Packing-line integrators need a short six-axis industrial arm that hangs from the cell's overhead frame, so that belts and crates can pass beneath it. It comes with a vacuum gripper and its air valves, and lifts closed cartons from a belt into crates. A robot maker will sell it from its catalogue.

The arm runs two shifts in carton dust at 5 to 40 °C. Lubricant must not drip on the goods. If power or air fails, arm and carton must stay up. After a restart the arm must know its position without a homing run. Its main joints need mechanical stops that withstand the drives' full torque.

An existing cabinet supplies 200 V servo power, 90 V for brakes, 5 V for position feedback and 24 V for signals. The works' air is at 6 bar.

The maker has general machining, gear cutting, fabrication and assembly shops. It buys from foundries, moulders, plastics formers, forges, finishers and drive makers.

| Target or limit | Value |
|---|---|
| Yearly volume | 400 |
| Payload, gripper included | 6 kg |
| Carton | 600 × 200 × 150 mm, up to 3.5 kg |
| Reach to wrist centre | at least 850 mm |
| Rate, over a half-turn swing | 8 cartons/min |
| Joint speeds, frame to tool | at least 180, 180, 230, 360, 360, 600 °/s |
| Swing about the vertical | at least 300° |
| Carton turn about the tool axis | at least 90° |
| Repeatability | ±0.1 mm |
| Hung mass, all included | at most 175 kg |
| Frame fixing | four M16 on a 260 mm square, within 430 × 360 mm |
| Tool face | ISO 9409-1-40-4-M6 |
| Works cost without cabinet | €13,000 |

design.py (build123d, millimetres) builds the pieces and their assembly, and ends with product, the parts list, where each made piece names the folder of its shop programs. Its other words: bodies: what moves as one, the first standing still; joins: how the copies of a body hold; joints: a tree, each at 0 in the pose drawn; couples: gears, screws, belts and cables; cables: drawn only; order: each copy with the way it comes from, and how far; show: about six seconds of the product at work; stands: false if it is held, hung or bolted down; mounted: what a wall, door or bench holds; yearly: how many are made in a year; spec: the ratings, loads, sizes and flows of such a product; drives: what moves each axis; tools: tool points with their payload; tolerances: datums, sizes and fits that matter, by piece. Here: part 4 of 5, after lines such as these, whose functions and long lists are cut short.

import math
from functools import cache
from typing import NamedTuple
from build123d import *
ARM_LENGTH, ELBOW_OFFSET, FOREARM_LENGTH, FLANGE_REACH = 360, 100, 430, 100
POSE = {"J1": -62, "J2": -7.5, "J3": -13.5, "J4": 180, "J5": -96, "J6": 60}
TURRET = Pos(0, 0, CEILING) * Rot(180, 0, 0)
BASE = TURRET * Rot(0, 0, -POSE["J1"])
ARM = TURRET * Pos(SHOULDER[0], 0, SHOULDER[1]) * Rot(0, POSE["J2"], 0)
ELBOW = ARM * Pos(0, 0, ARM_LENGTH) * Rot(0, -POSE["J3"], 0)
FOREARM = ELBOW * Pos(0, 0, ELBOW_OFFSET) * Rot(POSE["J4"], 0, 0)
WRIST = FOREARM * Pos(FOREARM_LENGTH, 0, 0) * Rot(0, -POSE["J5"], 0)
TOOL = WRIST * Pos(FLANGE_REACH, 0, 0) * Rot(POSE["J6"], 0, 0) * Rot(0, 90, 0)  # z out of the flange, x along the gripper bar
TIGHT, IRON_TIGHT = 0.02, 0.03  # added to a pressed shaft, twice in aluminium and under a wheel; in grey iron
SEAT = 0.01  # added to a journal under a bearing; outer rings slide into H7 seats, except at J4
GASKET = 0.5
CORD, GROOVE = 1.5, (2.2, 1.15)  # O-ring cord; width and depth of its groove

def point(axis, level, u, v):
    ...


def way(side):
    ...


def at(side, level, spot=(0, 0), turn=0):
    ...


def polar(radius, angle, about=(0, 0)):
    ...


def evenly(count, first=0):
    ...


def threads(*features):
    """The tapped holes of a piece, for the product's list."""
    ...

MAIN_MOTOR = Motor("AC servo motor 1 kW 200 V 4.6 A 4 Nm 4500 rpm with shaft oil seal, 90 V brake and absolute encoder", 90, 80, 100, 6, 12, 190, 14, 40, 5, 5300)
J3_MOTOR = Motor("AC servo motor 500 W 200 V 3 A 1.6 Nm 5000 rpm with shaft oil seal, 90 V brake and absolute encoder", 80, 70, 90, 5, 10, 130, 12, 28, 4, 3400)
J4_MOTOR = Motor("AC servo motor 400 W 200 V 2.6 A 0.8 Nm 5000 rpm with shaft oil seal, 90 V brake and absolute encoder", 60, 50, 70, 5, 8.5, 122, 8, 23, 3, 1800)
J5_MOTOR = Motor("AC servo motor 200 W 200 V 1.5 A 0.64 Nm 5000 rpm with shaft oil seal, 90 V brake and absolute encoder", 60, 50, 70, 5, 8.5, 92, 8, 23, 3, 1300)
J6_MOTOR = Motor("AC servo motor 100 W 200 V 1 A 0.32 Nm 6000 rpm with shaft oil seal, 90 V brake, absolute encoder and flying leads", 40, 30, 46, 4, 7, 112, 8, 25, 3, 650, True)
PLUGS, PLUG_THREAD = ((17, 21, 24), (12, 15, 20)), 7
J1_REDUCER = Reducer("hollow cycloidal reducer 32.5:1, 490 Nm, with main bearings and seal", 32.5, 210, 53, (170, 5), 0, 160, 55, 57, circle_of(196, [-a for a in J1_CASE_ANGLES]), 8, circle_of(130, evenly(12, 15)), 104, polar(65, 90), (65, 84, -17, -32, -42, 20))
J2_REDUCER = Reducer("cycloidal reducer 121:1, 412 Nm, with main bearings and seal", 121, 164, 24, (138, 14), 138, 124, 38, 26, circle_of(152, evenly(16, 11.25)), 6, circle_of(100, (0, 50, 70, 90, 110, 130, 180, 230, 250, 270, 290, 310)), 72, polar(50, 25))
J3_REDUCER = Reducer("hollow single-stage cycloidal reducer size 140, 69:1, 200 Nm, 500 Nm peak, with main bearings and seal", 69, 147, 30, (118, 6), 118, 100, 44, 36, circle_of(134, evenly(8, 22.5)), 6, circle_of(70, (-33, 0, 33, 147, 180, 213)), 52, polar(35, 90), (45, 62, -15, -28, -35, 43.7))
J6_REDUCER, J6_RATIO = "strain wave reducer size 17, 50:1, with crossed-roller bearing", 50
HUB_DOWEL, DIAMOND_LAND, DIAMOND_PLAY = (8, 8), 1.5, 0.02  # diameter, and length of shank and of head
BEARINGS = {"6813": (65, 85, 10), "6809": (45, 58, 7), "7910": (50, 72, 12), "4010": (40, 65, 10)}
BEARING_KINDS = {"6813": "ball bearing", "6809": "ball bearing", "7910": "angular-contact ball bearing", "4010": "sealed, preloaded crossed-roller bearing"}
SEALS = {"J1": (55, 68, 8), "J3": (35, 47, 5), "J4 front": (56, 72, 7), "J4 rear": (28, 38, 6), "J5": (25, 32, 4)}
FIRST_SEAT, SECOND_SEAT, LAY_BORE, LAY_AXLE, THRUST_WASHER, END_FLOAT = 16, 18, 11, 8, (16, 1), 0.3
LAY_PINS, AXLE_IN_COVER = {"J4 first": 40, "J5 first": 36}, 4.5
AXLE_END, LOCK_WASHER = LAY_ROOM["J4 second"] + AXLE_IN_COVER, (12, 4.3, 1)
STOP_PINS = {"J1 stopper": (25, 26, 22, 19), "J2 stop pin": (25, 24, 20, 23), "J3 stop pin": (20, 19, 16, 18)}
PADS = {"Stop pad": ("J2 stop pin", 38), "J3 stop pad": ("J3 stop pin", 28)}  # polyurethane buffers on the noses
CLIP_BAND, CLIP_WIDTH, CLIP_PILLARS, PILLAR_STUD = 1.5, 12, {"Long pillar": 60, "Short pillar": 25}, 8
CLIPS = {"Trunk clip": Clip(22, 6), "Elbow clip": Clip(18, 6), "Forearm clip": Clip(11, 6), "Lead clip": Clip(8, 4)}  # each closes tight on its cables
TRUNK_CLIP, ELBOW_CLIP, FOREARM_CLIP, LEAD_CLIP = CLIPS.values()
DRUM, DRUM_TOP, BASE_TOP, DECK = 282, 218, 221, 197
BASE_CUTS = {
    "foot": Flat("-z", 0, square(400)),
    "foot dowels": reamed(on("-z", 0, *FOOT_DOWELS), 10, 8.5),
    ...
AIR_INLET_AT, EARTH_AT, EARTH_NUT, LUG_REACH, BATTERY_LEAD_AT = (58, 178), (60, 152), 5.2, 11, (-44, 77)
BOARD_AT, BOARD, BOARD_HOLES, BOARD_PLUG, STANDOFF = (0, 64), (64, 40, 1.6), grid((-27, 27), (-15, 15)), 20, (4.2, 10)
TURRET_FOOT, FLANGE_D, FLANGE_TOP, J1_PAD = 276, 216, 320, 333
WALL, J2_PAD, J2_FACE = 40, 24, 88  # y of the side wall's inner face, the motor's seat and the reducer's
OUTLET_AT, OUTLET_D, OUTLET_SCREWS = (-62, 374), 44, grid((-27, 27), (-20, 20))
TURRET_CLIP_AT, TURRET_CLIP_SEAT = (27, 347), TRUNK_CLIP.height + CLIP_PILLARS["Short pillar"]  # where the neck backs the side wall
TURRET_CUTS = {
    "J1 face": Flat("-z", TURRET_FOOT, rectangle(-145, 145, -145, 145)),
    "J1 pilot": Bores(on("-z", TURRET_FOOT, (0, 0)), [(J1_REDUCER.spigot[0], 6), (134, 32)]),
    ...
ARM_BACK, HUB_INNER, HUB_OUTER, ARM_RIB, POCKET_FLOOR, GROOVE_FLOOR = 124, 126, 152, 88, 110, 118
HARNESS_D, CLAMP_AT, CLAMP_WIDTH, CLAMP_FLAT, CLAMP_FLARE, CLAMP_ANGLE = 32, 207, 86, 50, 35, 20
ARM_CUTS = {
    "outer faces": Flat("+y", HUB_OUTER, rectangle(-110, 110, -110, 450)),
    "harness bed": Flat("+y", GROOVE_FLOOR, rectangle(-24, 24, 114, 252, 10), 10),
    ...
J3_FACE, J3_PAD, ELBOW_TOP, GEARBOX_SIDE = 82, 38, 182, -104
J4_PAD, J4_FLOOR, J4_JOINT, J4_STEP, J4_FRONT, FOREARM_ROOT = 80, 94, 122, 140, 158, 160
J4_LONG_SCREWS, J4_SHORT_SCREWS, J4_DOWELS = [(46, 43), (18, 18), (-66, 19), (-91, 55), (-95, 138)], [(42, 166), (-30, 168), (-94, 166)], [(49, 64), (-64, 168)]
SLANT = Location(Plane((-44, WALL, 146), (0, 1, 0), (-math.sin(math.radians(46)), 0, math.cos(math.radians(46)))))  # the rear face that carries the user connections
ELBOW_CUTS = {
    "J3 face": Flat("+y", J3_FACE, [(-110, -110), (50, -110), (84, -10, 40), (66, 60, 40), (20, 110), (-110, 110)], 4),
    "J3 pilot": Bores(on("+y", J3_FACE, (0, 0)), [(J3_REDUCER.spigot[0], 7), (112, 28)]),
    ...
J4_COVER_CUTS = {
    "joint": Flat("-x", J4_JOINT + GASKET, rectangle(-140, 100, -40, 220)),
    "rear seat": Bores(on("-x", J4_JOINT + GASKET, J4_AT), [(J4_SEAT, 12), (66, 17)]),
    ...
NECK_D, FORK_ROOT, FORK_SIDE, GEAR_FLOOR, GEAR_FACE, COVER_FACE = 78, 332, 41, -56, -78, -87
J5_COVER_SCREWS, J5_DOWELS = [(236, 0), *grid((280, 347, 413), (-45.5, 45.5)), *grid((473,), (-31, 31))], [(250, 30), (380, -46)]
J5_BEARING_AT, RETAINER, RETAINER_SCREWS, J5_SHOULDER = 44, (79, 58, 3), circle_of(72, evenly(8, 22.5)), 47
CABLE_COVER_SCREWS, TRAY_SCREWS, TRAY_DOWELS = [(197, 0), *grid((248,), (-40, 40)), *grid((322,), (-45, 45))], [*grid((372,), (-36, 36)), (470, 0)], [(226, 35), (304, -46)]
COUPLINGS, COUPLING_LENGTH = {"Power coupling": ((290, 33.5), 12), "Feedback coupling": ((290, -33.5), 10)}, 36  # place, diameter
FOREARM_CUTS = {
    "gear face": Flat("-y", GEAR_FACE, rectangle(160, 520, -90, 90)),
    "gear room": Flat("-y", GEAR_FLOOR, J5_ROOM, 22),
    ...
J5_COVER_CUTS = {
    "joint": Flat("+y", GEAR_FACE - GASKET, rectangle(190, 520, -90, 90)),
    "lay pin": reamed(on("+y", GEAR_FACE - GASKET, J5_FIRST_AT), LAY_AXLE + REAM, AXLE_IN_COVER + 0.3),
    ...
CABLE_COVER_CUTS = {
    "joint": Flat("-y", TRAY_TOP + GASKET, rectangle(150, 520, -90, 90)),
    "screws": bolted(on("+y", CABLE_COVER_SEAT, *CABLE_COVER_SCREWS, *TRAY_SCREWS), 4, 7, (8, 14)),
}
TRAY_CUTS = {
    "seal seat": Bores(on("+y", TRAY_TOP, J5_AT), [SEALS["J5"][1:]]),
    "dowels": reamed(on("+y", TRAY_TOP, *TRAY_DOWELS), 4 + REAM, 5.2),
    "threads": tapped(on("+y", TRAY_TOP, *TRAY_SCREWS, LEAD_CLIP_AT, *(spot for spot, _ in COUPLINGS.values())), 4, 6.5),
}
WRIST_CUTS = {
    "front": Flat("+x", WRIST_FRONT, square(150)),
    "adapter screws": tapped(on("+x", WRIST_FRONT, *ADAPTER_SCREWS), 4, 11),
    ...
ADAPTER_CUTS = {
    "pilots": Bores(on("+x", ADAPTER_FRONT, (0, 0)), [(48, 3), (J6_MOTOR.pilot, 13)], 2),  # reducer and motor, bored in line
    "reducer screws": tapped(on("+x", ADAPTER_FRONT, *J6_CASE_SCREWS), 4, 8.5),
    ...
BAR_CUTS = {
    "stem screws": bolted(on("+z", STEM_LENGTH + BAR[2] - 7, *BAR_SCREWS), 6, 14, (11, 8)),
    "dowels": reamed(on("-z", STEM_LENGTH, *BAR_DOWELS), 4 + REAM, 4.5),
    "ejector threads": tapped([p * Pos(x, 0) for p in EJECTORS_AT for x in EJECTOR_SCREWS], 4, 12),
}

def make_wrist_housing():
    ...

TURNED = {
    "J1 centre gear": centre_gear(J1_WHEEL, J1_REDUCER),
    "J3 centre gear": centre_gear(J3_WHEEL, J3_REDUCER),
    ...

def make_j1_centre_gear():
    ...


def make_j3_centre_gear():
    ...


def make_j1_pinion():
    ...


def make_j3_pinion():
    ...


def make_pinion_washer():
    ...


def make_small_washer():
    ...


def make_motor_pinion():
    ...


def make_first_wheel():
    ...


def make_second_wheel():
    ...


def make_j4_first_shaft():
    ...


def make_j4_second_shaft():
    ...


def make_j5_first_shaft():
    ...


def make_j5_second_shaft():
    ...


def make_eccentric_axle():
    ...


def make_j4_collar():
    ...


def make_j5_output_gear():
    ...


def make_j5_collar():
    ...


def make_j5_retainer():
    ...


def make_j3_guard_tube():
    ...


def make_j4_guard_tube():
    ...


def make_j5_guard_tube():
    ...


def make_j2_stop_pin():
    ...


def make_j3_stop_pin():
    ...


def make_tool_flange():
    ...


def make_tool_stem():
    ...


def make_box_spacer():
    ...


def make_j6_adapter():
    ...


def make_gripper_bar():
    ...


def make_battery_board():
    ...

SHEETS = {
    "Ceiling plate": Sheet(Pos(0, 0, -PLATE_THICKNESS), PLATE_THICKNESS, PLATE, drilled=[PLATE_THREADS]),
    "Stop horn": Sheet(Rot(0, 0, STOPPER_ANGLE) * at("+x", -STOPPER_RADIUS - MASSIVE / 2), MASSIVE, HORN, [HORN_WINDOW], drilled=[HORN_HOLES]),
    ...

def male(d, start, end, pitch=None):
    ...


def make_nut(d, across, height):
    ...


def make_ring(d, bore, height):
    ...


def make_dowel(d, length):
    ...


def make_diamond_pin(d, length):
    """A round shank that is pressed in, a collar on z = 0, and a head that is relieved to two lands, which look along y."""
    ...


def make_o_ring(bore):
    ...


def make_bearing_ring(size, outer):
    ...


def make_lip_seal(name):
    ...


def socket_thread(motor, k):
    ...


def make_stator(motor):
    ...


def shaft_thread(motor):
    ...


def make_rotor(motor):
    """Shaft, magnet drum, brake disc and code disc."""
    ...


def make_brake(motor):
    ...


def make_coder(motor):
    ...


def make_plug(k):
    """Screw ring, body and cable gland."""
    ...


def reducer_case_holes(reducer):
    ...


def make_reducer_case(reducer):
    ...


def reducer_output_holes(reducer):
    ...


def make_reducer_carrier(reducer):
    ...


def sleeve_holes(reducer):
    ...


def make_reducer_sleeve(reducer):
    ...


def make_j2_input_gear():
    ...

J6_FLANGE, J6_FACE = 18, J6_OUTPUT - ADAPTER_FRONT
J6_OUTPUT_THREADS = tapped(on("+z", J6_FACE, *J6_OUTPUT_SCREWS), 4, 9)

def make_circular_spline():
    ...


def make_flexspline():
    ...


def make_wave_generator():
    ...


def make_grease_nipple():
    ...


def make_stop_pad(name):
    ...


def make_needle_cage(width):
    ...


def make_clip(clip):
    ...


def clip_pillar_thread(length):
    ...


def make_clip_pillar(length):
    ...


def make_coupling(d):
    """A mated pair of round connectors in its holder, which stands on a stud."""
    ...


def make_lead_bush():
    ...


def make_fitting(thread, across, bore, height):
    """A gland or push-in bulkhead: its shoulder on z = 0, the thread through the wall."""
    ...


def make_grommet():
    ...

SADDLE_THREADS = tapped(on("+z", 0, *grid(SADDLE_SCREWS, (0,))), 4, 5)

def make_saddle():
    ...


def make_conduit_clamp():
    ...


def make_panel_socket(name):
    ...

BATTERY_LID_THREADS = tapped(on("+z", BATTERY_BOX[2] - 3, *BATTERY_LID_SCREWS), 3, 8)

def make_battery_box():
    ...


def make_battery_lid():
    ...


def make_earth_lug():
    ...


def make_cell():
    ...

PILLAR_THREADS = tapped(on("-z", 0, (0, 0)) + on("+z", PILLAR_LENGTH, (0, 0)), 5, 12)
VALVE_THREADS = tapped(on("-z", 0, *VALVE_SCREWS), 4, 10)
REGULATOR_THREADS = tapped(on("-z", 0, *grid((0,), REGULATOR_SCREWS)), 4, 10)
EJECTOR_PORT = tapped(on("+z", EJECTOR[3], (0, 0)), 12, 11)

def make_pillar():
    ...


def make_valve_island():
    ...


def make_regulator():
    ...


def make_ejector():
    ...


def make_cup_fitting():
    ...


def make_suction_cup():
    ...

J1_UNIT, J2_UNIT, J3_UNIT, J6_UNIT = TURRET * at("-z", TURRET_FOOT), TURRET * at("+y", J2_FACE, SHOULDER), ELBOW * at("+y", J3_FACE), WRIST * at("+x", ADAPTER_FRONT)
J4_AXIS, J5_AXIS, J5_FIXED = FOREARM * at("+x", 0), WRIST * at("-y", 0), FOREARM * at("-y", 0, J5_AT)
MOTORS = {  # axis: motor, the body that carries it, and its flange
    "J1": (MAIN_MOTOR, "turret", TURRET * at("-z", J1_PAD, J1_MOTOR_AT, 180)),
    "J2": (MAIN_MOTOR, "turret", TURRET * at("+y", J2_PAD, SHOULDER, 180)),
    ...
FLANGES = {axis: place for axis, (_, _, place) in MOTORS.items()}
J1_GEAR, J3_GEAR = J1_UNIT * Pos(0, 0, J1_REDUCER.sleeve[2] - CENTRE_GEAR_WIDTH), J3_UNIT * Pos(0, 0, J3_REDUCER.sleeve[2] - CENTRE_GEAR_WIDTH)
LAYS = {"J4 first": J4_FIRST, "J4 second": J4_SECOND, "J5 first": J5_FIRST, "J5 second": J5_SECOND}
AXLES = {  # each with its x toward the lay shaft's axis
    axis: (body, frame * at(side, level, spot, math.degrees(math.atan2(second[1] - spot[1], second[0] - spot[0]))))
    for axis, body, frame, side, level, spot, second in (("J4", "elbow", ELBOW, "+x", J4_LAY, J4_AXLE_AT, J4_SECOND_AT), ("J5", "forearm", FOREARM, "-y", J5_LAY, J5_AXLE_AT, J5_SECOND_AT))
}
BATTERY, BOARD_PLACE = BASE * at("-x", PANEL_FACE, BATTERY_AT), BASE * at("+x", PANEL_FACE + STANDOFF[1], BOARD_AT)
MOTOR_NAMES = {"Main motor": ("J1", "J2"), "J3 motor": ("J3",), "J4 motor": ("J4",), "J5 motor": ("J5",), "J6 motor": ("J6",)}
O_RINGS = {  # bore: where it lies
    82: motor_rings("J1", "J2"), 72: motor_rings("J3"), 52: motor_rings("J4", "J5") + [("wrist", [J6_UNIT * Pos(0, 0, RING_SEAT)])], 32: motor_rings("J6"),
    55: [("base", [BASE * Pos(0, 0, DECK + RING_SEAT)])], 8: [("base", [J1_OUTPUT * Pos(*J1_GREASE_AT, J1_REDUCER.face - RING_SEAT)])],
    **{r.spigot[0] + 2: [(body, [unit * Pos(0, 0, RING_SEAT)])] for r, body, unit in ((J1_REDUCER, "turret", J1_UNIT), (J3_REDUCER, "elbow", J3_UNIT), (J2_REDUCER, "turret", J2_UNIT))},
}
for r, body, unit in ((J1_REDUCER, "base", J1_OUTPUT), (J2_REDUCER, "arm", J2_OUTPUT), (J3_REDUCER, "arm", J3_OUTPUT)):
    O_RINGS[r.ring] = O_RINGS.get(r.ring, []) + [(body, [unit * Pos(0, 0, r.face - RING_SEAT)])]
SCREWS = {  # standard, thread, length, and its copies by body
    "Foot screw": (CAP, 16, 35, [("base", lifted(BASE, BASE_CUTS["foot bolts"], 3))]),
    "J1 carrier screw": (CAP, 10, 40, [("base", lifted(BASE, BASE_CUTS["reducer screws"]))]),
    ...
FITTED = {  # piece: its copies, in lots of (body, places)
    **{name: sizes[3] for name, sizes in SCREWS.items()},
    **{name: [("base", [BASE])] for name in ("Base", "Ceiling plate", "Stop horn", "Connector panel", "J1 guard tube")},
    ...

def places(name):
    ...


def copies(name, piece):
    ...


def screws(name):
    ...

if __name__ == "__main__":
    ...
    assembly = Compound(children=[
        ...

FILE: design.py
        *copies("J4 collar", make_j4_collar()),  # J4 collar
        *copies("J4 guard tube", make_j4_guard_tube()),  # J4 guard tube
        *copies("Wrist housing", make_wrist_housing()),  # Wrist housing
        *copies("J6 adapter", make_j6_adapter()),  # J6 adapter
        *copies("Tool flange", make_tool_flange()),  # Tool flange
        *copies("Tool stem", make_tool_stem()),  # Tool stem
        *copies("Gripper bar", make_gripper_bar()),  # Gripper bar
        *copies("J4 first shaft", make_j4_first_shaft()),  # J4 first shaft
        *copies("J4 second shaft", make_j4_second_shaft()),  # J4 second shaft
        *copies("J5 first shaft", make_j5_first_shaft()),  # J5 first shaft
        *copies("J5 second shaft", make_j5_second_shaft()),  # J5 second shaft
        *copies("Main motor stator", make_stator(MAIN_MOTOR)),  # Main motor stator
        *copies("Main motor rotor", make_rotor(MAIN_MOTOR)),  # Main motor rotor
        *copies("Main motor brake", make_brake(MAIN_MOTOR)),  # Main motor brake
        *copies("Main motor encoder", make_coder(MAIN_MOTOR)),  # Main motor encoder
        *copies("J3 motor stator", make_stator(J3_MOTOR)),  # J3 motor stator
        *copies("J3 motor rotor", make_rotor(J3_MOTOR)),  # J3 motor rotor
        *copies("J3 motor brake", make_brake(J3_MOTOR)),  # J3 motor brake
        *copies("J3 motor encoder", make_coder(J3_MOTOR)),  # J3 motor encoder
        *copies("J4 motor stator", make_stator(J4_MOTOR)),  # J4 motor stator
        *copies("J4 motor rotor", make_rotor(J4_MOTOR)),  # J4 motor rotor
        *copies("J4 motor brake", make_brake(J4_MOTOR)),  # J4 motor brake
        *copies("J4 motor encoder", make_coder(J4_MOTOR)),  # J4 motor encoder
        *copies("J5 motor stator", make_stator(J5_MOTOR)),  # J5 motor stator
        *copies("J5 motor rotor", make_rotor(J5_MOTOR)),  # J5 motor rotor
        *copies("J5 motor brake", make_brake(J5_MOTOR)),  # J5 motor brake
        *copies("J5 motor encoder", make_coder(J5_MOTOR)),  # J5 motor encoder
        *copies("J6 motor stator", make_stator(J6_MOTOR)),  # J6 motor stator
        *copies("J6 motor rotor", make_rotor(J6_MOTOR)),  # J6 motor rotor
        *copies("J6 motor brake", make_brake(J6_MOTOR)),  # J6 motor brake
        *copies("J6 motor encoder", make_coder(J6_MOTOR)),  # J6 motor encoder
        *copies("O-ring 82", make_o_ring(82)),  # O-ring 82
        *copies("O-ring 72", make_o_ring(72)),  # O-ring 72
        *copies("O-ring 52", make_o_ring(52)),  # O-ring 52
        *copies("O-ring 32", make_o_ring(32)),  # O-ring 32
        *copies("O-ring 55", make_o_ring(55)),  # O-ring 55
        *copies("O-ring 8", make_o_ring(8)),  # O-ring 8
        *copies("O-ring 172", make_o_ring(172)),  # O-ring 172
        *copies("O-ring 120", make_o_ring(120)),  # O-ring 120
        *copies("O-ring 140", make_o_ring(140)),  # O-ring 140
        *copies("O-ring 104", make_o_ring(104)),  # O-ring 104
        *copies("Power plug", make_plug(0)),  # Power plug
        *copies("Feedback plug", make_plug(1)),  # Feedback plug
        *copies("Power coupling", make_coupling(COUPLINGS["Power coupling"][1])),  # Power coupling
        *copies("Feedback coupling", make_coupling(COUPLINGS["Feedback coupling"][1])),  # Feedback coupling
        *copies("Lead bush", make_lead_bush()),  # Lead bush
        *copies("Trunk clip", make_clip(TRUNK_CLIP)),  # Trunk clip
        *copies("Elbow clip", make_clip(ELBOW_CLIP)),  # Elbow clip
        *copies("Forearm clip", make_clip(FOREARM_CLIP)),  # Forearm clip
        *copies("Lead clip", make_clip(LEAD_CLIP)),  # Lead clip
        *copies("Long pillar", make_clip_pillar(CLIP_PILLARS["Long pillar"])),  # Long pillar
        *copies("Short pillar", make_clip_pillar(CLIP_PILLARS["Short pillar"])),  # Short pillar
        *copies("J1 reducer case", make_reducer_case(J1_REDUCER)),  # J1 reducer case
        *copies("J1 reducer carrier", make_reducer_carrier(J1_REDUCER)),  # J1 reducer carrier
        *copies("J1 reducer input", make_reducer_sleeve(J1_REDUCER)),  # J1 reducer input
        *copies("J2 reducer case", make_reducer_case(J2_REDUCER)),  # J2 reducer case
        *copies("J2 reducer carrier", make_reducer_carrier(J2_REDUCER)),  # J2 reducer carrier
        *copies("J2 reducer input", make_j2_input_gear()),  # J2 reducer input
        *copies("J3 reducer case", make_reducer_case(J3_REDUCER)),  # J3 reducer case
        *copies("J3 reducer carrier", make_reducer_carrier(J3_REDUCER)),  # J3 reducer carrier
        *copies("J3 reducer input", make_reducer_sleeve(J3_REDUCER)),  # J3 reducer input
        *copies("Circular spline", make_circular_spline()),  # Circular spline
        *copies("Flexspline", make_flexspline()),  # Flexspline
        *copies("Wave generator", make_wave_generator()),  # Wave generator
        *copies("J1 centre gear", make_j1_centre_gear()),  # J1 centre gear
        *copies("J3 centre gear", make_j3_centre_gear()),  # J3 centre gear
        *copies("J1 pinion", make_j1_pinion()),  # J1 pinion
        *copies("J3 pinion", make_j3_pinion()),  # J3 pinion
        *copies("Pinion washer", make_pinion_washer()),  # Pinion washer
        *copies("Small washer", make_small_washer()),  # Small washer
        *copies("Motor pinion", make_motor_pinion()),  # Motor pinion
        *copies("First wheel", make_first_wheel()),  # First wheel
        *copies("Second wheel", make_second_wheel()),  # Second wheel
        *copies("J5 output gear", make_j5_output_gear()),  # J5 output gear
        *copies("J5 collar", make_j5_collar()),  # J5 collar
        *copies("J5 retainer", make_j5_retainer()),  # J5 retainer
        *copies("J5 guard tube", make_j5_guard_tube()),  # J5 guard tube
        *copies("Eccentric axle", make_eccentric_axle()),  # Eccentric axle
        *copies("J2 stop pin", make_j2_stop_pin()),  # J2 stop pin
        *copies("J3 stop pin", make_j3_stop_pin()),  # J3 stop pin
        *copies("J3 guard tube", make_j3_guard_tube()),  # J3 guard tube
        *copies("Bearing 6813 inner", make_bearing_ring("6813", outer=False)),  # Bearing 6813 inner
        *copies("Bearing 6813 outer", make_bearing_ring("6813", outer=True)),  # Bearing 6813 outer
        *copies("Bearing 6809 inner", make_bearing_ring("6809", outer=False)),  # Bearing 6809 inner
        *copies("Bearing 6809 outer", make_bearing_ring("6809", outer=True)),  # Bearing 6809 outer
        *copies("Bearing 7910 inner", make_bearing_ring("7910", outer=False)),  # Bearing 7910 inner
        *copies("Bearing 7910 outer", make_bearing_ring("7910", outer=True)),  # Bearing 7910 outer
        *copies("Bearing 4010 inner", make_bearing_ring("4010", outer=False)),  # Bearing 4010 inner
        *copies("Bearing 4010 outer", make_bearing_ring("4010", outer=True)),  # Bearing 4010 outer
        *copies("Needle cage 13", make_needle_cage(13)),  # Needle cage 13
        *copies("Needle cage 10", make_needle_cage(10)),  # Needle cage 10
        *copies("Thrust washer", make_ring(THRUST_WASHER[0], LAY_AXLE + 0.1, THRUST_WASHER[1])),  # Thrust washer
        *copies("Lock washer", make_ring(*LOCK_WASHER)),  # Lock washer
        *copies("J4 lay pin", make_dowel(LAY_AXLE + SEAT, LAY_PINS["J4 first"])),  # J4 lay pin
        *copies("J5 lay pin", make_dowel(LAY_AXLE + SEAT, LAY_PINS["J5 first"])),  # J5 lay pin
        *copies("J1 seal", make_lip_seal("J1")),  # J1 seal
        *copies("J3 seal", make_lip_seal("J3")),  # J3 seal
        *copies("J4 front seal", make_lip_seal("J4 front")),  # J4 front seal
        *copies("J4 rear seal", make_lip_seal("J4 rear")),  # J4 rear seal
        *copies("J5 seal", make_lip_seal("J5")),  # J5 seal
        *copies("J4 dowel", make_dowel(5, 14)),  # J4 dowel
        *copies("J5 dowel", make_dowel(4, 10)),  # J5 dowel
        *copies("Tool dowel", make_dowel(6, 12)),  # Tool dowel
        *copies("Bar dowel", make_dowel(4, 10)),  # Bar dowel
        *copies("Foot dowel", make_dowel(10, 20)),  # Foot dowel
        *copies("Hub dowel", make_diamond_pin(*HUB_DOWEL)),  # Hub dowel
        *copies("J5 hub dowel", make_dowel(5, 14)),  # J5 hub dowel
        *copies("Spindle dowel", make_dowel(4, 10)),  # Spindle dowel
        *copies("Tray dowel", make_dowel(4, 10)),  # Tray dowel
        *copies("Adapter dowel", make_dowel(4, 10)),  # Adapter dowel
        *copies("Flange dowel", make_dowel(4, 10)),  # Flange dowel
        *copies("Foot washer", make_ring(30, 17, 3)),  # Foot washer
        *copies("Grease nipple", make_grease_nipple()),  # Grease nipple
        *copies("Stop pad", make_stop_pad("Stop pad")),  # Stop pad
        *copies("J3 stop pad", make_stop_pad("J3 stop pad")),  # J3 stop pad
        *copies("Panel socket", make_panel_socket("Panel socket")),  # Panel socket
        *copies("Feedback socket", make_panel_socket("Feedback socket")),  # Feedback socket
        *copies("Earth nut", make_nut(6, 10, EARTH_NUT)),  # Earth nut
        *copies("Earth lug", make_earth_lug()),  # Earth lug
        *copies("Battery box", make_battery_box()),  # Battery box
        *copies("Battery lid", make_battery_lid()),  # Battery lid
        *copies("Cell", make_cell()),  # Cell
        *copies("Standoff", make_ring(STANDOFF[0] + TIGHT, 3, STANDOFF[1])),  # Standoff
        *copies("Battery board", make_battery_board()),  # Battery board
        *copies("Grommet", make_grommet()),  # Grommet
        *copies("Saddle", make_saddle()),  # Saddle
        *copies("Conduit clamp", make_conduit_clamp()),  # Conduit clamp
        *copies("Clamp nut", make_nut(4, 7, 5)),  # Clamp nut
        *copies("Bulkhead fitting", make_fitting(12, 16, 8.4, 22)),  # Bulkhead fitting
        *copies("Bulkhead nut", make_nut(12, 17, 4)),  # Bulkhead nut
        *copies("Conduit gland", make_fitting(20, 27, 16, 21)),  # Conduit gland
        *copies("Gland nut", make_nut(20, 26, 5)),  # Gland nut
        *copies("Box spacer", make_box_spacer()),  # Box spacer
        *copies("Pillar", make_pillar()),  # Pillar
        *copies("Valve island", make_valve_island()),  # Valve island
        *copies("Air regulator", make_regulator()),  # Air regulator
        *copies("Ejector", make_ejector()),  # Ejector
        *copies("Cup fitting", make_cup_fitting()),  # Cup fitting
        *copies("Suction cup", make_suction_cup()),  # Suction cup
        *screws("Foot screw"),  # Foot screw
        *screws("J1 carrier screw"),  # J1 carrier screw
        *screws("J1 tube screw"),  # J1 tube screw
        *screws("Panel screw"),  # Panel screw
        *screws("Socket screw"),  # Socket screw
        *screws("Battery box screw"),  # Battery box screw
        *screws("Battery lid screw"),  # Battery lid screw
        *screws("Board screw"),  # Board screw
        *screws("Earth screw"),  # Earth screw
        *screws("Centre gear screw"),  # Centre gear screw
        *screws("Pinion screw"),  # Pinion screw
        *screws("Shaft screw"),  # Shaft screw
        *screws("J1 case screw"),  # J1 case screw
        *screws("Stopper screw"),  # Stopper screw
        *screws("Clip screw"),  # Clip screw
        *screws("Lead clip screw"),  # Lead clip screw
        *screws("Axle lock screw"),  # Axle lock screw
        *screws("Retainer screw"),  # Retainer screw
        *screws("Main motor screw"),  # Main motor screw
        *screws("J2 case screw"),  # J2 case screw
        *screws("J2 draw screw"),  # J2 draw screw
        *screws("Outlet screw"),  # Outlet screw
        *screws("Hood screw"),  # Hood screw
        *screws("Hub screw"),  # Hub screw
        *screws("Harness plate screw"),  # Harness plate screw
        *screws("Saddle screw"),  # Saddle screw
        *screws("J3 case screw"),  # J3 case screw
        *screws("J3 motor screw"),  # J3 motor screw
        *screws("Wrist motor screw"),  # Wrist motor screw
        *screws("J4 cover long screw"),  # J4 cover long screw
        *screws("J4 cover short screw"),  # J4 cover short screw
        *screws("Bracket screw"),  # Bracket screw
        *screws("Conduit bracket screw"),  # Conduit bracket screw
        *screws("Spindle screw"),  # Spindle screw
        *screws("J5 cover screw"),  # J5 cover screw
        *screws("Cable cover screw"),  # Cable cover screw
        *screws("Tray screw"),  # Tray screw
        *screws("Conduit clamp screw"),  # Conduit clamp screw
        *screws("J5 hub screw"),  # J5 hub screw
        *screws("J6 motor screw"),  # J6 motor screw
        *screws("Adapter screw"),  # Adapter screw
        *screws("J6 case screw"),  # J6 case screw
        *screws("Flange screw"),  # Flange screw
        *screws("Stem screw"),  # Stem screw
        *screws("Bar screw"),  # Bar screw
        *screws("Ejector screw"),  # Ejector screw
        *screws("Valve box screw"),  # Valve box screw
        *screws("Valve screw"),  # Valve screw
        *screws("Pillar screw"),  # Pillar screw
        *screws("Grease plug"),  # Grease plug
    ])


# ================================================================ the product
def named(*names, body=None, lot=None):
    """The copies of pieces: all, those on one body, or those of one lot."""
    found = []
    for name in names:
        owners = [(owner, k) for k, (owner, spots) in enumerate(FITTED[name]) for _ in spots]
        found += [f"{name}-{n}" for n, (owner, k) in enumerate(owners, 1) if body in (None, owner) and lot in (None, k)]
    return found


def place_of(copy):
    name, number = copy.rsplit("-", 1)
    return places(name)[int(number) - 1]


def heading(frame, side="+z"):
    return list((frame * Pos(way(side))).position - frame.position)


YELLOW, BLACK, STEEL, RUBBER, PLASTIC = "#e8c000 paint", "blackened steel", "steel", "black rubber", "black plastic"
# The aluminium castings that carry load are solution-treated and aged to T6 at the foundry, before they are machined
IRON, ALLOY, GEAR_STEEL, SHEET_STEEL, STAINLESS = "cast iron", "aluminium A356", "case-hardening steel 16MnCr5", "steel DC01", "stainless steel 304"
CUTS = {
    "Base": BASE_CUTS, "Turret": TURRET_CUTS, "Upper arm": ARM_CUTS, "Elbow housing": ELBOW_CUTS, "J4 cover": J4_COVER_CUTS, "Forearm": FOREARM_CUTS, "J5 cover": J5_COVER_CUTS,
    "Cable cover": CABLE_COVER_CUTS, "Wrist housing": WRIST_CUTS, "J6 adapter": ADAPTER_CUTS, "Gripper bar": BAR_CUTS,
    **{name: piece.cuts for name, piece in TURNED.items()}, **{name: dict(enumerate(piece.drilled)) for name, piece in SHEETS.items()}, "Cable tray": TRAY_CUTS,
}
MADE = {  # material, finish
    **{name: (IRON, YELLOW) for name in ("Base", "Turret")},
    **{name: (ALLOY, YELLOW) for name in ("Upper arm", "Elbow housing", "J4 cover", "Forearm", "J5 cover", "Cable cover", "Wrist housing")},
    **{name: ("ABS", "#e8c000 plastic") for name in ("Turret hood", "Elbow hood")},
    **{name: (GEAR_STEEL, STEEL) for name, piece in TURNED.items() if piece.gear},
    **{name: ("steel C45", STEEL) for name in ("J1 guard tube", "J3 guard tube", "J4 guard tube", "J5 guard tube", "J4 collar", "J5 collar", "Pinion washer", "Small washer")},
    **{name: ("steel C45", BLACK) for name in ("J5 retainer", "Tool flange")},
    **{name: ("alloy steel 42CrMo4", BLACK) for name in STOP_PINS},
    **{name: (SHEET_STEEL, YELLOW) for name in ("Harness plate", "Outlet plate", "User port bracket")},
    **{name: (STAINLESS, "stainless steel") for name in ("Valve box", "Valve box lid", "Conduit bracket", "Tool stem")},
    **{name: ("card", "dark grey plastic") for name in ("J4 gasket", "J5 gasket", "Tray gasket", "Cable cover gasket")},
    "Ceiling plate": ("mild steel S235", "grey paint"),
    **{name: ("mild steel S235", YELLOW) for name in ("Connector panel", "Stop horn")},
    "Cable tray": ("aluminium 5052-H32", YELLOW),
    "Eccentric axle": ("bearing steel 100Cr6", STEEL),
    "J6 adapter": ("aluminium 6061-T6", "black paint"),
    "Gripper bar": ("aluminium 6063-T6", "aluminium"),
    "Box spacer": ("aluminium 6061-T6", "aluminium"),
    "Battery board": ("FR4", "green plastic"),
}


def unit(label, finish, material, grams=None, tapping=()):
    return {"bought": label, "finish": finish, "material": material, **({"grams": grams} if grams else {}), **({"threads": tapping} if tapping else {})}


def motor_units(name, motor):
    parts = (("stator", "black paint", 0.6, socket_thread(motor, 0)), ("rotor", STEEL, 0.2, threads(shaft_thread(motor))), ("brake", "black paint", 0.15, ()), ("encoder", "#c0281e plastic", 0.05, socket_thread(motor, 1)))
    return {f"{name} {part}": unit(motor.name, finish, "steel", round(share * motor.grams), tapping) for part, finish, share, tapping in parts}


def reducer_units(axis, reducer, case, carrier, drive):
    return {
        f"{axis} reducer case": unit(reducer.name, "black paint", "steel", case, threads(reducer_case_holes(reducer))),
        f"{axis} reducer carrier": unit(reducer.name, BLACK, "steel", carrier, threads(reducer_output_holes(reducer))),
        f"{axis} reducer input": unit(reducer.name, STEEL, "steel", drive, threads(sleeve_holes(reducer)) if reducer.sleeve else ()),
    }


def female(d, height, pitch=None):
    return [{**male(d, 0, height, pitch)[0], "male": False}]


BOUGHT = {
    **{name: {"bought": f"{standard} M{d}x{length}", "finish": BLACK} for name, (standard, d, length, _) in SCREWS.items()},
    **{part: entry for name, axes in MOTOR_NAMES.items() for part, entry in motor_units(name, MOTORS[axes[0]][0]).items()},
    **reducer_units("J1", J1_REDUCER, 6000, 7500, 900), **reducer_units("J2", J2_REDUCER, 1950, 4700, 300), **reducer_units("J3", J3_REDUCER, 2300, 2000, 400),
    "Circular spline": unit(J6_REDUCER, BLACK, "steel", 420), "Flexspline": unit(J6_REDUCER, BLACK, "steel", 190, threads(J6_OUTPUT_THREADS)), "Wave generator": unit(J6_REDUCER, STEEL, "steel", 60),
    **{f"Bearing {size} {ring}": unit(f"{BEARING_KINDS[size]} {size}, {bore} x {d} x {width}", STEEL, "steel") for size, (bore, d, width) in BEARINGS.items() for ring in ("inner", "outer")},
    **{f"Needle cage {width}": unit(f"needle roller and cage bearing K {LAY_AXLE} x {LAY_BORE} x {width}", STEEL, "steel") for width in (13, 10)},
    **{f"{name[:2]} lay pin": unit(f"hardened and ground dowel pin ISO 8734 A, {LAY_AXLE} x {length}", STEEL, "steel") for name, length in LAY_PINS.items()},
    "Thrust washer": unit("hardened and ground thrust washer 8 x 16 x 1", STEEL, "steel"),
    "Lock washer": unit("large washer ISO 7093, M4", STEEL, "steel"),
    **{f"{name} seal": unit(f"lip seal {bore} x {d} x {width}, NBR", RUBBER, "rubber NBR") for name, (bore, d, width) in SEALS.items()},
    **{f"O-ring {bore}": unit(f"ORING {bore}x{CORD}", RUBBER, "rubber NBR") for bore in O_RINGS},
    "Power plug": unit("keyed round motor plug with screw ring M17 x 1 and cable gland, 4 poles 630 V 14 A and 2 for the brake", "nickel", "zinc", 40, female(PLUGS[0][0], PLUG_THREAD, 1)),
    "Feedback plug": unit("keyed round encoder plug with screw ring M12 x 1 and cable gland, 8 poles, screened", "nickel", "zinc", 16, female(PLUGS[1][0], PLUG_THREAD, 1)),
    "Power coupling": unit("keyed round in-line plug and socket, 6 poles, 250 V 4 A, locking, in a stud holder", PLASTIC, "PA6", 8, male(4, 0, -4)),
    "Feedback coupling": unit("keyed round in-line plug and socket, 8 poles, screened, locking, in a stud holder", PLASTIC, "PA6", 6, male(4, 0, -4)),
    "Lead bush": unit("slit sealing insert for a 21 bore and two leads of 4", RUBBER, "rubber NBR"),
    **{name: unit(f"rubber-lined P-clip DIN 3016, {clip.bore} x {CLIP_WIDTH}", "zinc steel", "steel") for name, clip in CLIPS.items()},
    **{name: unit(f"hexagon pillar M6 x {length}, male and female", "zinc steel", "steel", None, male(6, 0, -PILLAR_STUD) + threads(clip_pillar_thread(length))) for name, length in CLIP_PILLARS.items()},
    **{f"{name} dowel": {"bought": f"ISO2338 {size}"} for size, names in (("4x10", ("J5", "Bar", "Spindle", "Tray", "Adapter", "Flange")), ("5x14", ("J4", "J5 hub")), ("6x12", ("Tool",)), ("10x20", ("Foot",))) for name in names},
    "Hub dowel": unit("hardened and ground diamond locating pin with collar, 8 x 18, shank m6, head f6", STEEL, "steel"),
    "Foot washer": {"bought": "ISO7089 M16", "finish": BLACK}, "Earth nut": {"bought": "ISO4032 M6"}, "Clamp nut": {"bought": "ISO10511 M4"},
    "Earth lug": unit("angled ring terminal M6 for 2.5 mm2", "nickel", "copper", 3),
    "Standoff": unit("self-clinching standoff M3 x 10", "zinc steel", "steel", None, female(3, STANDOFF[1])),
    "Grease nipple": unit("grease nipple DIN 71412 A, M8", "brass", "brass", 4, male(8, 0, -6)),
    **{name: unit(f"polyurethane buffer ring {d} x {STOP_PINS[pin][2]} x {STOP_PINS[pin][3]}, 90 Shore A", RUBBER, "TPU") for name, (pin, d) in PADS.items()},
    "Panel socket": unit("keyed heavy-duty panel socket with levers, size 16B, 40 poles and earth, 500 V 16 A", "grey paint", "aluminium", 260),
    "Feedback socket": unit("keyed heavy-duty panel socket with levers, size 10B, 42 signal poles and screen", "grey paint", "aluminium", 210),
    "Lid seal": unit("edge seal, H profile for 1.5 sheet, by the metre", RUBBER, "rubber EPDM"),
    "Battery box": unit("battery box for 4 C cells, with lid", PLASTIC, "ABS", 110, threads(BATTERY_LID_THREADS)),
    "Battery lid": unit("lid of the battery box for 4 C cells", PLASTIC, "ABS", 25),
    "Cell": unit("alkaline cell LR14, 1.5 V", "zinc steel", "steel", 68),
    "Grommet": unit("cable grommet for a 42 hole", RUBBER, "rubber EPDM"),
    "Saddle": unit("harness saddle clamp for a 32 sleeve", "zinc steel", "steel", 45, threads(SADDLE_THREADS)),
    "Conduit clamp": unit("twin guide for 21 corrugated conduit, which slides in it", "stainless steel", "aluminium", 40),
    "Bulkhead fitting": unit("bulkhead fitting M12 for 6 to 8 tube or cable", "nickel", "brass", 24, male(12, 0, -9, 1.5)),
    "Bulkhead nut": unit("locknut M12 x 1.5", "nickel", "brass", 4, female(12, 4, 1.5)),
    "Conduit gland": unit("conduit fitting M20 for 21 corrugated conduit", PLASTIC, "PA6", 14, male(20, 0, -9, 1.5)),
    "Gland nut": unit("locknut M20 x 1.5", PLASTIC, "PA6", 3, female(20, 5, 1.5)),
    "Pillar": unit("hexagon pillar M5, female both ends", "aluminium", "aluminium", None, threads(PILLAR_THREADS)),
    "Valve island": unit("manifold of 4 solenoid valves 3/2, 3 normally open and 1 normally closed, 24 V 1 W each, 7 bar", "grey plastic", "aluminium", 520, threads(VALVE_THREADS)),
    "Air regulator": unit("miniature air regulator, 0.5 to 7 bar, back ports for 6 tube, locking knob", PLASTIC, "PA6", 110, threads(REGULATOR_THREADS)),
    "Ejector": unit("vacuum ejector, 5 bar, -85 kPa, with non-return valve, blow-off port and 24 V vacuum switch", PLASTIC, "PA6", 70, threads(EJECTOR_PORT)),
    "Cup fitting": unit("suction cup fitting M12", "brass", "brass", 130, male(12, 0, -9)),
    "Suction cup": unit("bellows suction cup, 84", "#9c1420 plastic", "silicone", 60),
}
# The gear covers and the cable tray slide on dowels that are fast in the housings. The holes for the pins of one joint are reamed in one holding, and held to a close position
PIN_POSITION = 0.03


def pinned(name, seat, *titles):
    """The joint face and the two dowel holes are the datums of a piece's pin holes."""
    spots = [list((place * Pos(0, 0, -2)).position) for title in titles for place in CUTS[name][title].places]
    return {"datums": [list(seat), *spots[:2]], "features": [{"at": spot, "size": "H7", "position": PIN_POSITION} for spot in spots]}


TOLERANCES = {
    "Elbow housing": pinned("Elbow housing", point("x", J4_JOINT, *polar(6, 90, J4_DOWELS[0])), "J4 dowels", "J4 lay pin", "J4 axle"),
    "J4 cover": pinned("J4 cover", point("x", J4_JOINT + GASKET, *polar(6, 90, J4_DOWELS[0])), "dowels", "lay pin", "axle"),
    "Forearm": pinned("Forearm", point("y", GEAR_FACE, *polar(6, 0, J5_DOWELS[0])), "dowels", "lay pin", "axle", "tray dowels"),
    "Cable tray": pinned("Cable tray", point("y", FORK_SIDE, *polar(6, 0, TRAY_DOWELS[0])), "dowels"),
    "J5 cover": pinned("J5 cover", point("y", GEAR_FACE - GASKET, *polar(6, 0, J5_DOWELS[0])), "dowels", "lay pin", "axle"),
}

# ---------------------------------------------------------------- joints and drives
AXES = {  # joint: the body that it sits on, the one that it moves, and a place with z along it
    "J1": ("base", "turret", TURRET * at("+z", TURRET_FOOT)), "J2": ("turret", "arm", J2_UNIT), "J3": ("arm", "elbow", ELBOW * at("-y", J3_FACE)),
    "J4": ("elbow", "forearm", J4_AXIS * Pos(0, 0, J4_STEP)), "J5": ("forearm", "wrist", J5_AXIS * Pos(0, 0, J5_BEARING_AT + 5)), "J6": ("wrist", "tool", J6_UNIT * Pos(0, 0, J6_FLANGE)),
    "J1 input": ("turret", "J1 input", J1_GEAR), "J3 input": ("elbow", "J3 input", J3_GEAR),
    **{name: (MOTORS[name[:2]][1], name, place) for name, place in LAYS.items()},
    **{f"{axis} rotor": (body, f"{axis} rotor", place) for axis, (_, body, place) in MOTORS.items()},
}
RATINGS = {"J1": (380, 980, 200), "J2": (380, 1000, 200), "J3": (130, 330, 260), "J4": (40, 70, 400), "J5": (30, 55, 400), "J6": (11, 30, 720)}  # rated and peak N m, degrees a second
MOTOR_OF = {axis: [f"{name} {part}-{k}" for part in ("stator", "rotor", "brake", "encoder")] for name, axes in MOTOR_NAMES.items() for k, axis in enumerate(axes, 1)}


def geared(follows, drive, pinion, wheel):
    small, large = (TURNED[copy.rsplit("-", 1)[0]].gear for copy in (pinion, wheel))
    return {"follows": follows, "drive": drive, "ratio": -large.teeth / small.teeth, "between": [pinion, wheel]}


COUPLES = [
    *[{"follows": follows, "drive": follows[:2], "ratio": ratio, "between": pair, "unit": True} for follows, ratio, pair in (
        ("J1 input", J1_REDUCER.ratio, named("J1 reducer input", "J1 reducer carrier")), ("J2 rotor", J2_REDUCER.ratio, named("J2 reducer input", "J2 reducer carrier")),
        ("J3 input", -J3_REDUCER.ratio, named("J3 reducer input", "J3 reducer carrier")), ("J6 rotor", -J6_RATIO, named("Wave generator", "Flexspline")))],
    *[geared(f"{axis} rotor", f"{axis} input", f"{axis} pinion-1", f"{axis} centre gear-1") for axis in ("J1", "J3")],
    *[stage for k, axis, output in ((1, "J4", "J4 spindle-1"), (2, "J5", "J5 output gear-1")) for stage in (
        geared(f"{axis} second", axis, f"{axis} second shaft-1", output), geared(f"{axis} first", f"{axis} second", f"{axis} first shaft-1", f"Second wheel-{k}"),
        geared(f"{axis} rotor", f"{axis} first", f"Motor pinion-{k}", f"First wheel-{k}"))],
]
PRESSED = {
    "Base-1": named("Foot dowel", "Hub dowel", body="base"), "Turret-1": named("J1 seal", "J1 stopper"), "J1 reducer input-1": named("Bearing 6813 inner"), "J3 reducer input-1": named("Bearing 6809 inner"),
    "Upper arm-1": named("J3 guard tube", "J2 stop pin", "J3 stop pin", "Hub dowel", body="arm"), "Connector panel-1": named("Standoff"), "Tool flange-1": named("Tool dowel", "Flange dowel"), "Tool stem-1": named("Bar dowel"),
    "Elbow housing-1": named("J3 seal", "J4 rear seal", "J4 dowel", "J4 lay pin"), "J4 cover-1": named("J4 front seal", "Bearing 7910 outer"),
    "Forearm-1": named("J5 dowel", "J5 lay pin", "Spindle dowel", "Tray dowel"), "Cable tray-1": named("J5 seal"),
    "Wrist housing-1": named("J5 guard tube", "J5 hub dowel", "Adapter dowel"), "J5 guard tube-1": named("Lead bush"),
    "J4 spindle-1": named("Bearing 7910 inner", "J4 guard tube"), "J5 output gear-1": named("Bearing 4010 inner"),
    **{f"{name} shaft-1": named("First wheel", "Second wheel", body=name) for name in LAYS},
    **{f"{pin}-{k}": [f"{pad}-{k}"] for pad, (pin, _) in PADS.items() for k in (1, 2)},
}
SNAPPED = [*zip(named("Suction cup"), named("Cup fitting")), ("Grommet-1", "Outlet plate-1")]


# ---------------------------------------------------------------- order of assembly
# The screws of drives and links are set with thread locker, which also seals those that pass a grease room, the nipples and the plugs.
# The J6 adapter's face gets sealant. The harness is threaded as each link goes on, and its contacts are clicked into the plugs afterwards;
# at the end the arm is lifted to the plate, not the plate to the arm
def put(what, frame, side, travel):
    return [{"put": what, "from": heading(frame, side), "travel": travel}]


def driven(what, travel=70):
    """Screws and fittings go in along their own axes, those that are parallel in one step."""
    lots = {}
    for copy in what:
        lots.setdefault(tuple(round(c, 4) for c in heading(place_of(copy))), []).append(copy)
    return [step for lot in lots.values() for step in put(lot, place_of(lot[0]), "+z", travel)]

def sidled(what, frame, lift):
    """Screws round an axis that come in from the side, and then along their own axes."""
    out = lambda seen: Vector(heading(frame * Rot(0, 0, math.degrees(math.atan2(seen.Y, seen.X))), "+x"))
    return [{"put": [copy], "path": [list(Vector(heading(frame)) * lift), list(out((frame.inverse() * place_of(copy)).position) * 220)]} for copy in what]


def built(name, first, steps, frame, side, travel):
    """A group is built on the bench, and then put in."""
    return [{"group": name, "steps": [{"put": first}, *steps]}, *put([f"@{name}"], frame, side, travel)]


def bearing(size, k=1):
    return [f"Bearing {size} {ring}-{k}" for ring in ("inner", "outer")]


def reducer_parts(axis):
    return named(f"{axis} reducer case", f"{axis} reducer carrier", f"{axis} reducer input")


def motor_steps(axis):
    """Plugs and O-ring on a motor."""
    k, (motor, body, place) = list(MOTORS).index(axis) + 1, MOTORS[axis]
    ring = [copy for copy in named(f"O-ring {motor.pilot + 2}") if (place_of(copy).position - place.position).length < 1]
    return put([f"Power plug-{k}", f"Feedback plug-{k}"], place, "+x", 20) * (not motor.flying_leads) + put(ring, place, "+z", 60)


def motor_in(axis, gear_steps, fixing):
    return built(f"{axis} motor", MOTOR_OF[axis], motor_steps(axis) + gear_steps, FLANGES[axis], "-z", 220) + driven(fixing, 200)


def keyed_steps(axis):
    """What sits on a motor's key, then its washer and end screw."""
    kinds = (("J1 pinion", "J3 pinion", "Motor pinion", "Wave generator"), ("Pinion washer", "Small washer"), ("Pinion screw", "Shaft screw"))
    return [step for names in kinds for step in driven(named(*names, body=f"{axis} rotor"))]


def centre_gear_steps(axis, size, place):
    return put(named(f"{axis} centre gear"), place, "-z", 50) + driven(named("Centre gear screw", body=f"{axis} input")) + put(bearing(size), place, "-z", 30)


def axle_in(axis):
    k = list(AXLES).index(axis) + 1
    return driven([f"Eccentric axle-{k}"], 50) + driven([f"Lock washer-{k}"], 20) + driven([f"Axle lock screw-{k}"], 20)


def lay_in(name):
    """Its pin, if it has one, the lay shaft with its wheel and cages, and the thrust washers."""
    place = LAYS[name]
    washers = [copy for copy in named("Thrust washer") if abs((place.inverse() * place_of(copy)).position.X) + abs((place.inverse() * place_of(copy)).position.Y) < 1]
    axle = put(named(f"{name[:2]} lay pin"), place, "+z", 50) + put(washers[:1], place, "+z", 50) if name in LAY_PINS else []
    wheel = put(named("First wheel", "Second wheel", body=name), place, "+z" if name == "J5 second" else "-z", 50)
    inside = [step for copy in named("Needle cage 13", "Needle cage 10", body=name) for step in put([copy], place, "+z", 40)]
    return axle + built(name, named(f"{name} shaft"), wheel + inside, place, "+z", 70) + put(washers[-1:], place, "+z", 20)


def clip_in(body):
    return driven(named("Long pillar", "Short pillar", body=body), 15) + driven(named("Trunk clip", "Elbow clip", "Forearm clip", body=body), 15) + driven(named("Clip screw", body=body), 15)


def fittings_in(fittings, nuts):
    return driven(fittings, 30) + driven(nuts, 15)


WRIST_DRIVE = [
    *put(named("J6 adapter"), J6_UNIT, "+z", 50), *driven(named("J6 motor screw"), 120),
    *keyed_steps("J6"), *put(named("O-ring 52", body="wrist"), J6_UNIT, "+z", 30), *put(named("Circular spline", "Flexspline"), J6_UNIT, "+z", 40), *driven(named("J6 case screw")),
    *built("flange", named("Tool flange"), driven(named("Flange dowel", "Tool dowel")), TOOL, "+z", 20), *driven(named("Flange screw")),
]
WRIST_STEPS = [
    *put(named("J5 guard tube"), J5_AXIS, "-z", 20), *driven(named("J5 hub dowel", "Adapter dowel"), 20),
    *built("J6 drive", MOTOR_OF["J6"], motor_steps("J6") + WRIST_DRIVE, J6_UNIT, "+z", 130), *driven(named("Adapter screw")), *put(named("Lead bush"), J5_AXIS, "-z", 20),
]
TRAY_STEPS = [*driven(named("J5 seal", "Power coupling", "Feedback coupling", "Lead clip"), 20), *driven(named("Lead clip screw"), 20)]
FOREARM_STEPS = [
    *driven(named("Spindle dowel")),
    *built("J4 nose", named("J4 spindle"), [  # it stands on its gear; the cover, at 110 C, takes both bearings, and goes on while these are warm
        *built("J4 bearings", named("J4 cover"), [*put(bearing("7910", 1), J4_AXIS, "-z", 30), *put(bearing("7910", 2), J4_AXIS, "+z", 30)], J4_AXIS, "+z", 50),
        *put(named("J4 collar"), J4_AXIS, "+z", 30), *put(named("J4 front seal"), J4_AXIS, "+z", 30)], J4_AXIS, "-z", 30),
    *driven(named("Spindle screw")), *put(named("J4 guard tube"), J4_AXIS, "-z", 40),
    *put(bearing("4010"), J5_AXIS, "-z", 30), *put(named("J5 retainer"), J5_AXIS, "-z", 30), *driven(named("Retainer screw"), 20),
    *put(named("J5 output gear"), J5_AXIS, "+z", 60), *put(named("J5 collar"), J5_AXIS, "-z", 20),  # the inner ring is backed from the wrist's side while the gear is pressed in
    *lay_in("J5 first"), *axle_in("J5"), *built("wrist", named("Wrist housing"), WRIST_STEPS, J5_AXIS, "-z", 120), *driven(named("J5 hub screw")), *lay_in("J5 second"),  # now J5's eccentric is set, and locked past the wrist
    *driven(named("J5 dowel")), *put(named("J5 gasket"), J5_AXIS, "+z", 20), *put(named("J5 cover"), J5_AXIS, "+z", 20), *driven(named("J5 cover screw")),
    *clip_in("forearm"), *motor_in("J5", keyed_steps("J5"), named("Wrist motor screw", body="forearm")),
    *driven(named("Tray dowel")), *put(named("Tray gasket"), FOREARM, "+y", 30), *built("tray", named("Cable tray"), TRAY_STEPS, FOREARM, "+y", 30),
    *put(named("Cable cover gasket"), FOREARM, "+y", 30), *put(named("Cable cover"), FOREARM, "+y", 30), *driven(named("Cable cover screw", "Tray screw")), *driven(named("Grease nipple", "Grease plug", body="forearm")),
]
ELBOW_STEPS = [
    *built("J3 reducer", reducer_parts("J3"), [
        *centre_gear_steps("J3", "6809", J3_UNIT),  # the crank's far end stands on the anvil while its bearing is pressed on
        *put(named("O-ring 120"), J3_UNIT, "-z", 50), *put(named("O-ring 52", body="arm"), J3_UNIT, "+z", 10)], J3_UNIT, "+z", 60),
    *driven(named("J3 case screw")), *put(named("J3 seal"), J3_UNIT, "-z", 30), *put(named("J4 rear seal"), J4_AXIS, "-z", 20), *clip_in("elbow"),
    *lay_in("J4 first"), *axle_in("J4"), *lay_in("J4 second"), *driven(named("J4 dowel")), *put(named("J4 gasket"), J4_AXIS, "+z", 30), *motor_in("J4", keyed_steps("J4"), named("Wrist motor screw", body="elbow")),
    *built("forearm", named("Forearm"), FOREARM_STEPS, J4_AXIS, "+z", 80), *driven(named("J4 cover long screw", "J4 cover short screw"), 50),  # now J4's eccentric is set and locked
    *driven(named("Grease nipple", "Grease plug", body="elbow"), 20), *motor_in("J3", keyed_steps("J3"), named("J3 motor screw")),
]
PANEL_STEPS = [
    *driven(named("Standoff")), *driven(named("Battery board")), *driven(named("Board screw")), *driven(named("Panel socket", "Feedback socket", "Battery box", "Earth screw")), *driven(named("Earth nut", lot=0)), *driven(named("Earth lug")), *driven(named("Earth nut", lot=1)),
    *fittings_in(named("Bulkhead fitting", lot=2), named("Bulkhead nut", lot=2)),
    *driven(named("Socket screw", "Battery box screw")), *put(named("Cell"), BATTERY, "+z", 40), *driven(named("Battery lid")), *driven(named("Battery lid screw")),
]
BOX_STEPS = [
    *fittings_in(named("Bulkhead fitting", lot=1) + named("Conduit gland"), named("Bulkhead nut", lot=1) + named("Gland nut")), *driven(named("Air regulator")), *driven(named("Valve screw", lot=1), 15),
    *driven(named("Valve island")), *driven(named("Valve screw", lot=0)), *driven(named("Pillar")), *driven(named("Pillar screw", lot=0)),
]
ORDER = [
    {"put": named("Base")}, *driven(named("Grease nipple", "Foot dowel", "Hub dowel", body="base")), *put(named("Stop horn"), BASE, "+z", 20), *driven(named("Stopper screw"), 30),
    *built("J1 reducer", reducer_parts("J1")[:2], [
        *built("J1 sleeve", reducer_parts("J1")[2:], centre_gear_steps("J1", "6813", J1_UNIT), J1_UNIT, "-z", 40),  # the sleeve comes loose with its unit, and stands on the anvil while its bearing is pressed on
        *put(named("O-ring 172"), J1_UNIT, "-z", 60), *put(named("O-ring 104", "O-ring 8"), J1_UNIT, "+z", 10)], BASE, "+z", 80),
    *driven(named("J1 carrier screw"), 240), *put(named("O-ring 55"), BASE, "-z", 210), *put(named("J1 guard tube"), BASE, "-z", 350), *driven(named("J1 tube screw"), 240), *clip_in("base"),
    *built("turret", named("Turret"), driven(named("J1 stopper", "Grease nipple", "Grease plug", body="turret"), 30), TURRET, "+z", 90),
    *sidled(named("J1 case screw"), TURRET, 64), *put(named("J1 seal"), TURRET, "+z", 30), *clip_in("turret"), *motor_in("J1", keyed_steps("J1"), named("Main motor screw", lot=0)),
    *built("J2 drive", MOTOR_OF["J2"], [*motor_steps("J2"), *put(reducer_parts("J2")[2:], J2_UNIT, "+z", 60), *driven(named("J2 draw screw"))], J2_UNIT, "-z", 220), *driven(named("Main motor screw", lot=1), 200),
    *put(named("O-ring 140"), J2_UNIT, "+z", 20), *put(reducer_parts("J2")[:2], J2_UNIT, "+z", 60), *driven(named("J2 case screw")), *put(named("O-ring 72", body="arm"), J2_UNIT, "+z", 10),
    *built("upper arm", named("Upper arm"), [*driven(named("J2 stop pin", "J3 stop pin", "Hub dowel", body="arm")), *driven(named(*PADS)), *put(named("J3 guard tube"), ARM, "+y", 130)], ARM, "+y", 80), *driven(named("Hub screw", lot=0)),
    *built("elbow", named("Elbow housing"), ELBOW_STEPS, ARM, "-y", 110), *driven(named("Hub screw", lot=1)),
    *built("outlet", named("Outlet plate"), driven(named("Grommet")), TURRET, "+y", 30), *driven(named("Outlet screw")),
    *built("harness plate", named("Harness plate"), [*[step for copy in named("Saddle") for step in put([copy], place_of(copy), "-z", 20)], *driven(named("Saddle screw"))], ARM, "+y", 60), *driven(named("Harness plate screw")),
    *built("panel", named("Connector panel"), PANEL_STEPS, BASE, "-x", 50), *driven(named("Panel screw")),
    *put(named("Turret hood"), TURRET, "-y", 240), *put(named("Elbow hood"), ELBOW, "-y", 170), *driven(named("Hood screw"), 20),
    *built("user ports", named("User port bracket"), fittings_in(named("Bulkhead fitting", lot=0), named("Bulkhead nut", lot=0)), ELBOW * SLANT, "+z", 60),
    *put(named("Conduit bracket"), FOREARM, "-y", 70), *driven(named("Bracket screw", "Conduit bracket screw"), 20), *driven(named("Conduit clamp")), *driven(named("Conduit clamp screw")), *driven(named("Clamp nut"), 10),
    *driven(named("Box spacer")), *built("valve box", named("Valve box"), BOX_STEPS, ELBOW, "+z", 40), *driven(named("Valve box screw"), 110),
    *driven(named("Lid seal")), *driven(named("Valve box lid")), *driven(named("Pillar screw", lot=1)),
    *built("stem", named("Tool stem"), driven(named("Bar dowel")), TOOL, "+z", 70), *driven(named("Stem screw")), *driven(named("Gripper bar")), *driven(named("Bar screw")),
    *driven(named("Ejector")), *driven(named("Ejector screw")), *driven(named("Cup fitting")), *driven(named("Suction cup")),
    *put(named("Ceiling plate"), BASE, "-z", 40), *sidled(named("Foot washer"), BASE, 10), *sidled(named("Foot screw"), BASE, 45),
]


# ---------------------------------------------------------------- cables
def corners_in(body, radius, *spots):
    """Corners of a cable's way, as (body, point, bend radius); spots lie in that body's frame."""
    frame = {"base": BASE, "turret": TURRET, "arm": ARM, "elbow": ELBOW, "forearm": FOREARM, "wrist": WRIST, "tool": TOOL}[body]
    return [(body, (frame * Pos(*spot)).position, radius) for spot in spots]


def strand(trunk, side, offset, twists=()):
    """The corners of one cable of a bundle, which keeps its place beside the trunk's middle line through every bend; twists: (corner, angle) where the bundle is wrung."""
    ways = [(b[1] - a[1]).normalized() for a, b in zip(trunk, trunk[1:])]
    across = ways[0].cross(Vector(side)).normalized()
    aside, found = across * offset[0] + ways[0].cross(across) * offset[1], []
    for k, ((body, spot, radius), before, after) in enumerate(zip(trunk, ways[:1] + ways, ways + ways[-1:])):
        aside = aside.rotate(Axis((0, 0, 0), before), dict(twists).get(k, 0))
        mitre = aside - before * aside.dot(after) / (1 + before.dot(after))
        inward = after - before * before.dot(after)
        found.append((body, spot + mitre, radius - (aside.dot(inward.normalized()) if inward.length > 1e-6 else 0)))
        aside = mitre - after * mitre.dot(after)
    return found


def cable(d, finish, corners):
    """Straight runs and true bends along the corners; where two bends would overlap, both are drawn tighter."""
    runs = [b[1] - a[1] for a, b in zip(corners, corners[1:])]
    ways = [run.normalized() for run in runs]
    turns = [math.acos(max(-1, min(1, a.dot(b)))) for a, b in zip(ways, ways[1:])]
    needs = [0, *(corner[2] * math.tan(turn / 2) for corner, turn in zip(corners[1:], turns)), 0]
    room = [min(1, run.length / max(a + b, 1e-6)) for run, a, b in zip(runs, needs, needs[1:])]
    stations = [(corners[0][0], corners[0][1], ways[0])]
    for k, ((body, spot, _), turn) in enumerate(zip(corners[1:], turns)):
        before, after, reach = ways[k], ways[k + 1], needs[k + 1] * min(room[k], room[k + 1])
        crown = [(body, spot + (after - before).normalized() * reach * math.tan(turn / 4), (before + after).normalized())] if turn > 0.6 else []
        stations += [(body, spot - before * reach, before), *crown, (body, spot + after * reach, after)]
    stations.append((corners[-1][0], corners[-1][1], ways[-1]))
    kept = [b for a, b in zip([None] + stations, stations) if a is None or (a[1] - b[1]).length > 0.5]
    return {"d": d, "finish": finish, "through": [[body, [round(c, 2) for c in spot], [round(c, 4) for c in along]] for body, spot, along in kept]}


# Each rail comes from the controller's cabinet, which is left out, through the two panel sockets:
#   motors    servo amplifier, 3 phases, 200 V; peak 14 A at J1 and J2, 9 A at J3, 8 A at J4, 4.5 A at J5, 3 A at J6; in each motor's power cable, on 16 A poles
#   brakes    amplifier's brake output, 90 V DC, 0.2 A each; two cores of each power cable
#   encoders  amplifier's feedback inputs, 5 V, 0.3 A each, and serial data; each motor's screened feedback cable
#   backup    four cells, 6 V, under 1 mA, through the battery board's fuse and diode; two cores of each feedback cable
#   valves    controller's outputs, 24 V, 0.2 A; signal cable to the valve box
#   switches  controller's inputs, 24 V, 0.1 A; from each ejector's vacuum switch by a lead through one conduit, and on in the signal cable
#   air       the works' main, 6 bar; panel, harness, regulator at 5 bar, a valve and an ejector to each cup; hoses are drawn as cables
#             The three valves of the ejectors stand open without current, so that these go on sucking; when the air fails, each ejector's non-return valve
#             keeps its cup's vacuum until the carton's board has leaked. Only the fourth valve, which blows off and is closed without current, lets the load go
#   earth     a core of each power cable, and the stud on the panel
# The stop buttons are on the cabinet and its pendant: they drop the amplifier's contactors and the brake supply. The arm has no fan.
SLEEVE_Y = HUB_OUTER - HARNESS_D / 2
SLEEVE = [
    *corners_in("turret", 50, (OUTLET_AT[0], WALL + 16, OUTLET_AT[1]), (OUTLET_AT[0], 200, OUTLET_AT[1]), (10, 204, 415), (105, 214, 481)), *corners_in("arm", 50, (0, 152, 131), (0, SLEEVE_Y, 178), (0, SLEEVE_Y, 236), (0, 152, 283)),
    *corners_in("arm", 31, (0, 240, 350), (0, 250, 440), (0, 186, 440), (0, 186, ARM_LENGTH), (0, HUB_OUTER + 2, ARM_LENGTH)),
]
# The bundle is held by a clip on each side of J1 and J4, by the lead clip and the wrist's lead bush at J5, and by the saddles and the elbow's clip at J2 and J3; between them its cables lie loose.
# The four wrist cables hang in a loop in the elbow, which gives J4's twist 400 of length; they are laid straight at its zero, so half a turn is in them here.
TRUNK_X, TRUNK_Z, LOOP_X = TURRET_CLIP_AT[0] - TRUNK_CLIP.reach, DECK - CLIP_PILLARS["Long pillar"] - TRUNK_CLIP.height, 58
TO_BORE = [*corners_in("base", 40, (-66, 0, TRUNK_Z), (0, 0, TRUNK_Z), (0, 0, DECK)), *corners_in("turret", 40, (TRUNK_X, 0, TURRET_FOOT), (TRUNK_X, 0, J1_PAD))]
TO_ELBOW = [*TO_BORE, *corners_in("turret", 30, (TRUNK_X, 0, TURRET_CLIP_AT[1] + 36), (OUTLET_AT[0], 0, OUTLET_AT[1])), *SLEEVE[1:-1], *corners_in("arm", 30, (0, HUB_INNER, ARM_LENGTH)), *corners_in("elbow", 30, (0, J3_PAD, 0))]
TO_J4 = [*TO_ELBOW, *corners_in("elbow", 21, (0, -2, 0), (40, -8, -38), (LOOP_X, -55, -12), (LOOP_X, -50, 62), (LOOP_X, 0, ELBOW_OFFSET), (J4_PAD, 0, ELBOW_OFFSET))]
TRUNK = [*TO_J4, *corners_in("forearm", 20, *[(x, 0, 0) for x in (110, 140, 170, 200, 218)])]
TWISTS = [(len(TO_J4) + k, POSE["J4"] / 4) for k in range(4)]
# The bundle closes up for the trunk's clips, the elbow's and the forearm's. A cable has a place in each of these stretches: the circle that it lies against, and an angle
STRETCHES = slice(len(TO_BORE) + 5), slice(len(TO_BORE) + 5, len(TO_ELBOW) + 1), slice(len(TO_ELBOW) + 1, None)
CORE_PLACES = [[(FOREARM_CLIP.bore, a), middle, (FOREARM_CLIP.bore, a)] for a, middle in zip(evenly(4), ((ELBOW_CLIP.bore, 38), (9, 120), (ELBOW_CLIP.bore, 204), (9, 300)))]
MIDDLE_PLACES = [[(TRUNK_CLIP.bore, a), (ELBOW_CLIP.bore, b)] for a, b in ((0, 350), (85, 80), (115, 123), (176, 165), (260, 250), (295, 300))]
OUTER_PLACES = [[(TRUNK_CLIP.bore, a)] for a in (45, 146, 216, 326)]
GREY, BLUE = "#5c5c60 plastic", "#2f7fd8 plastic"
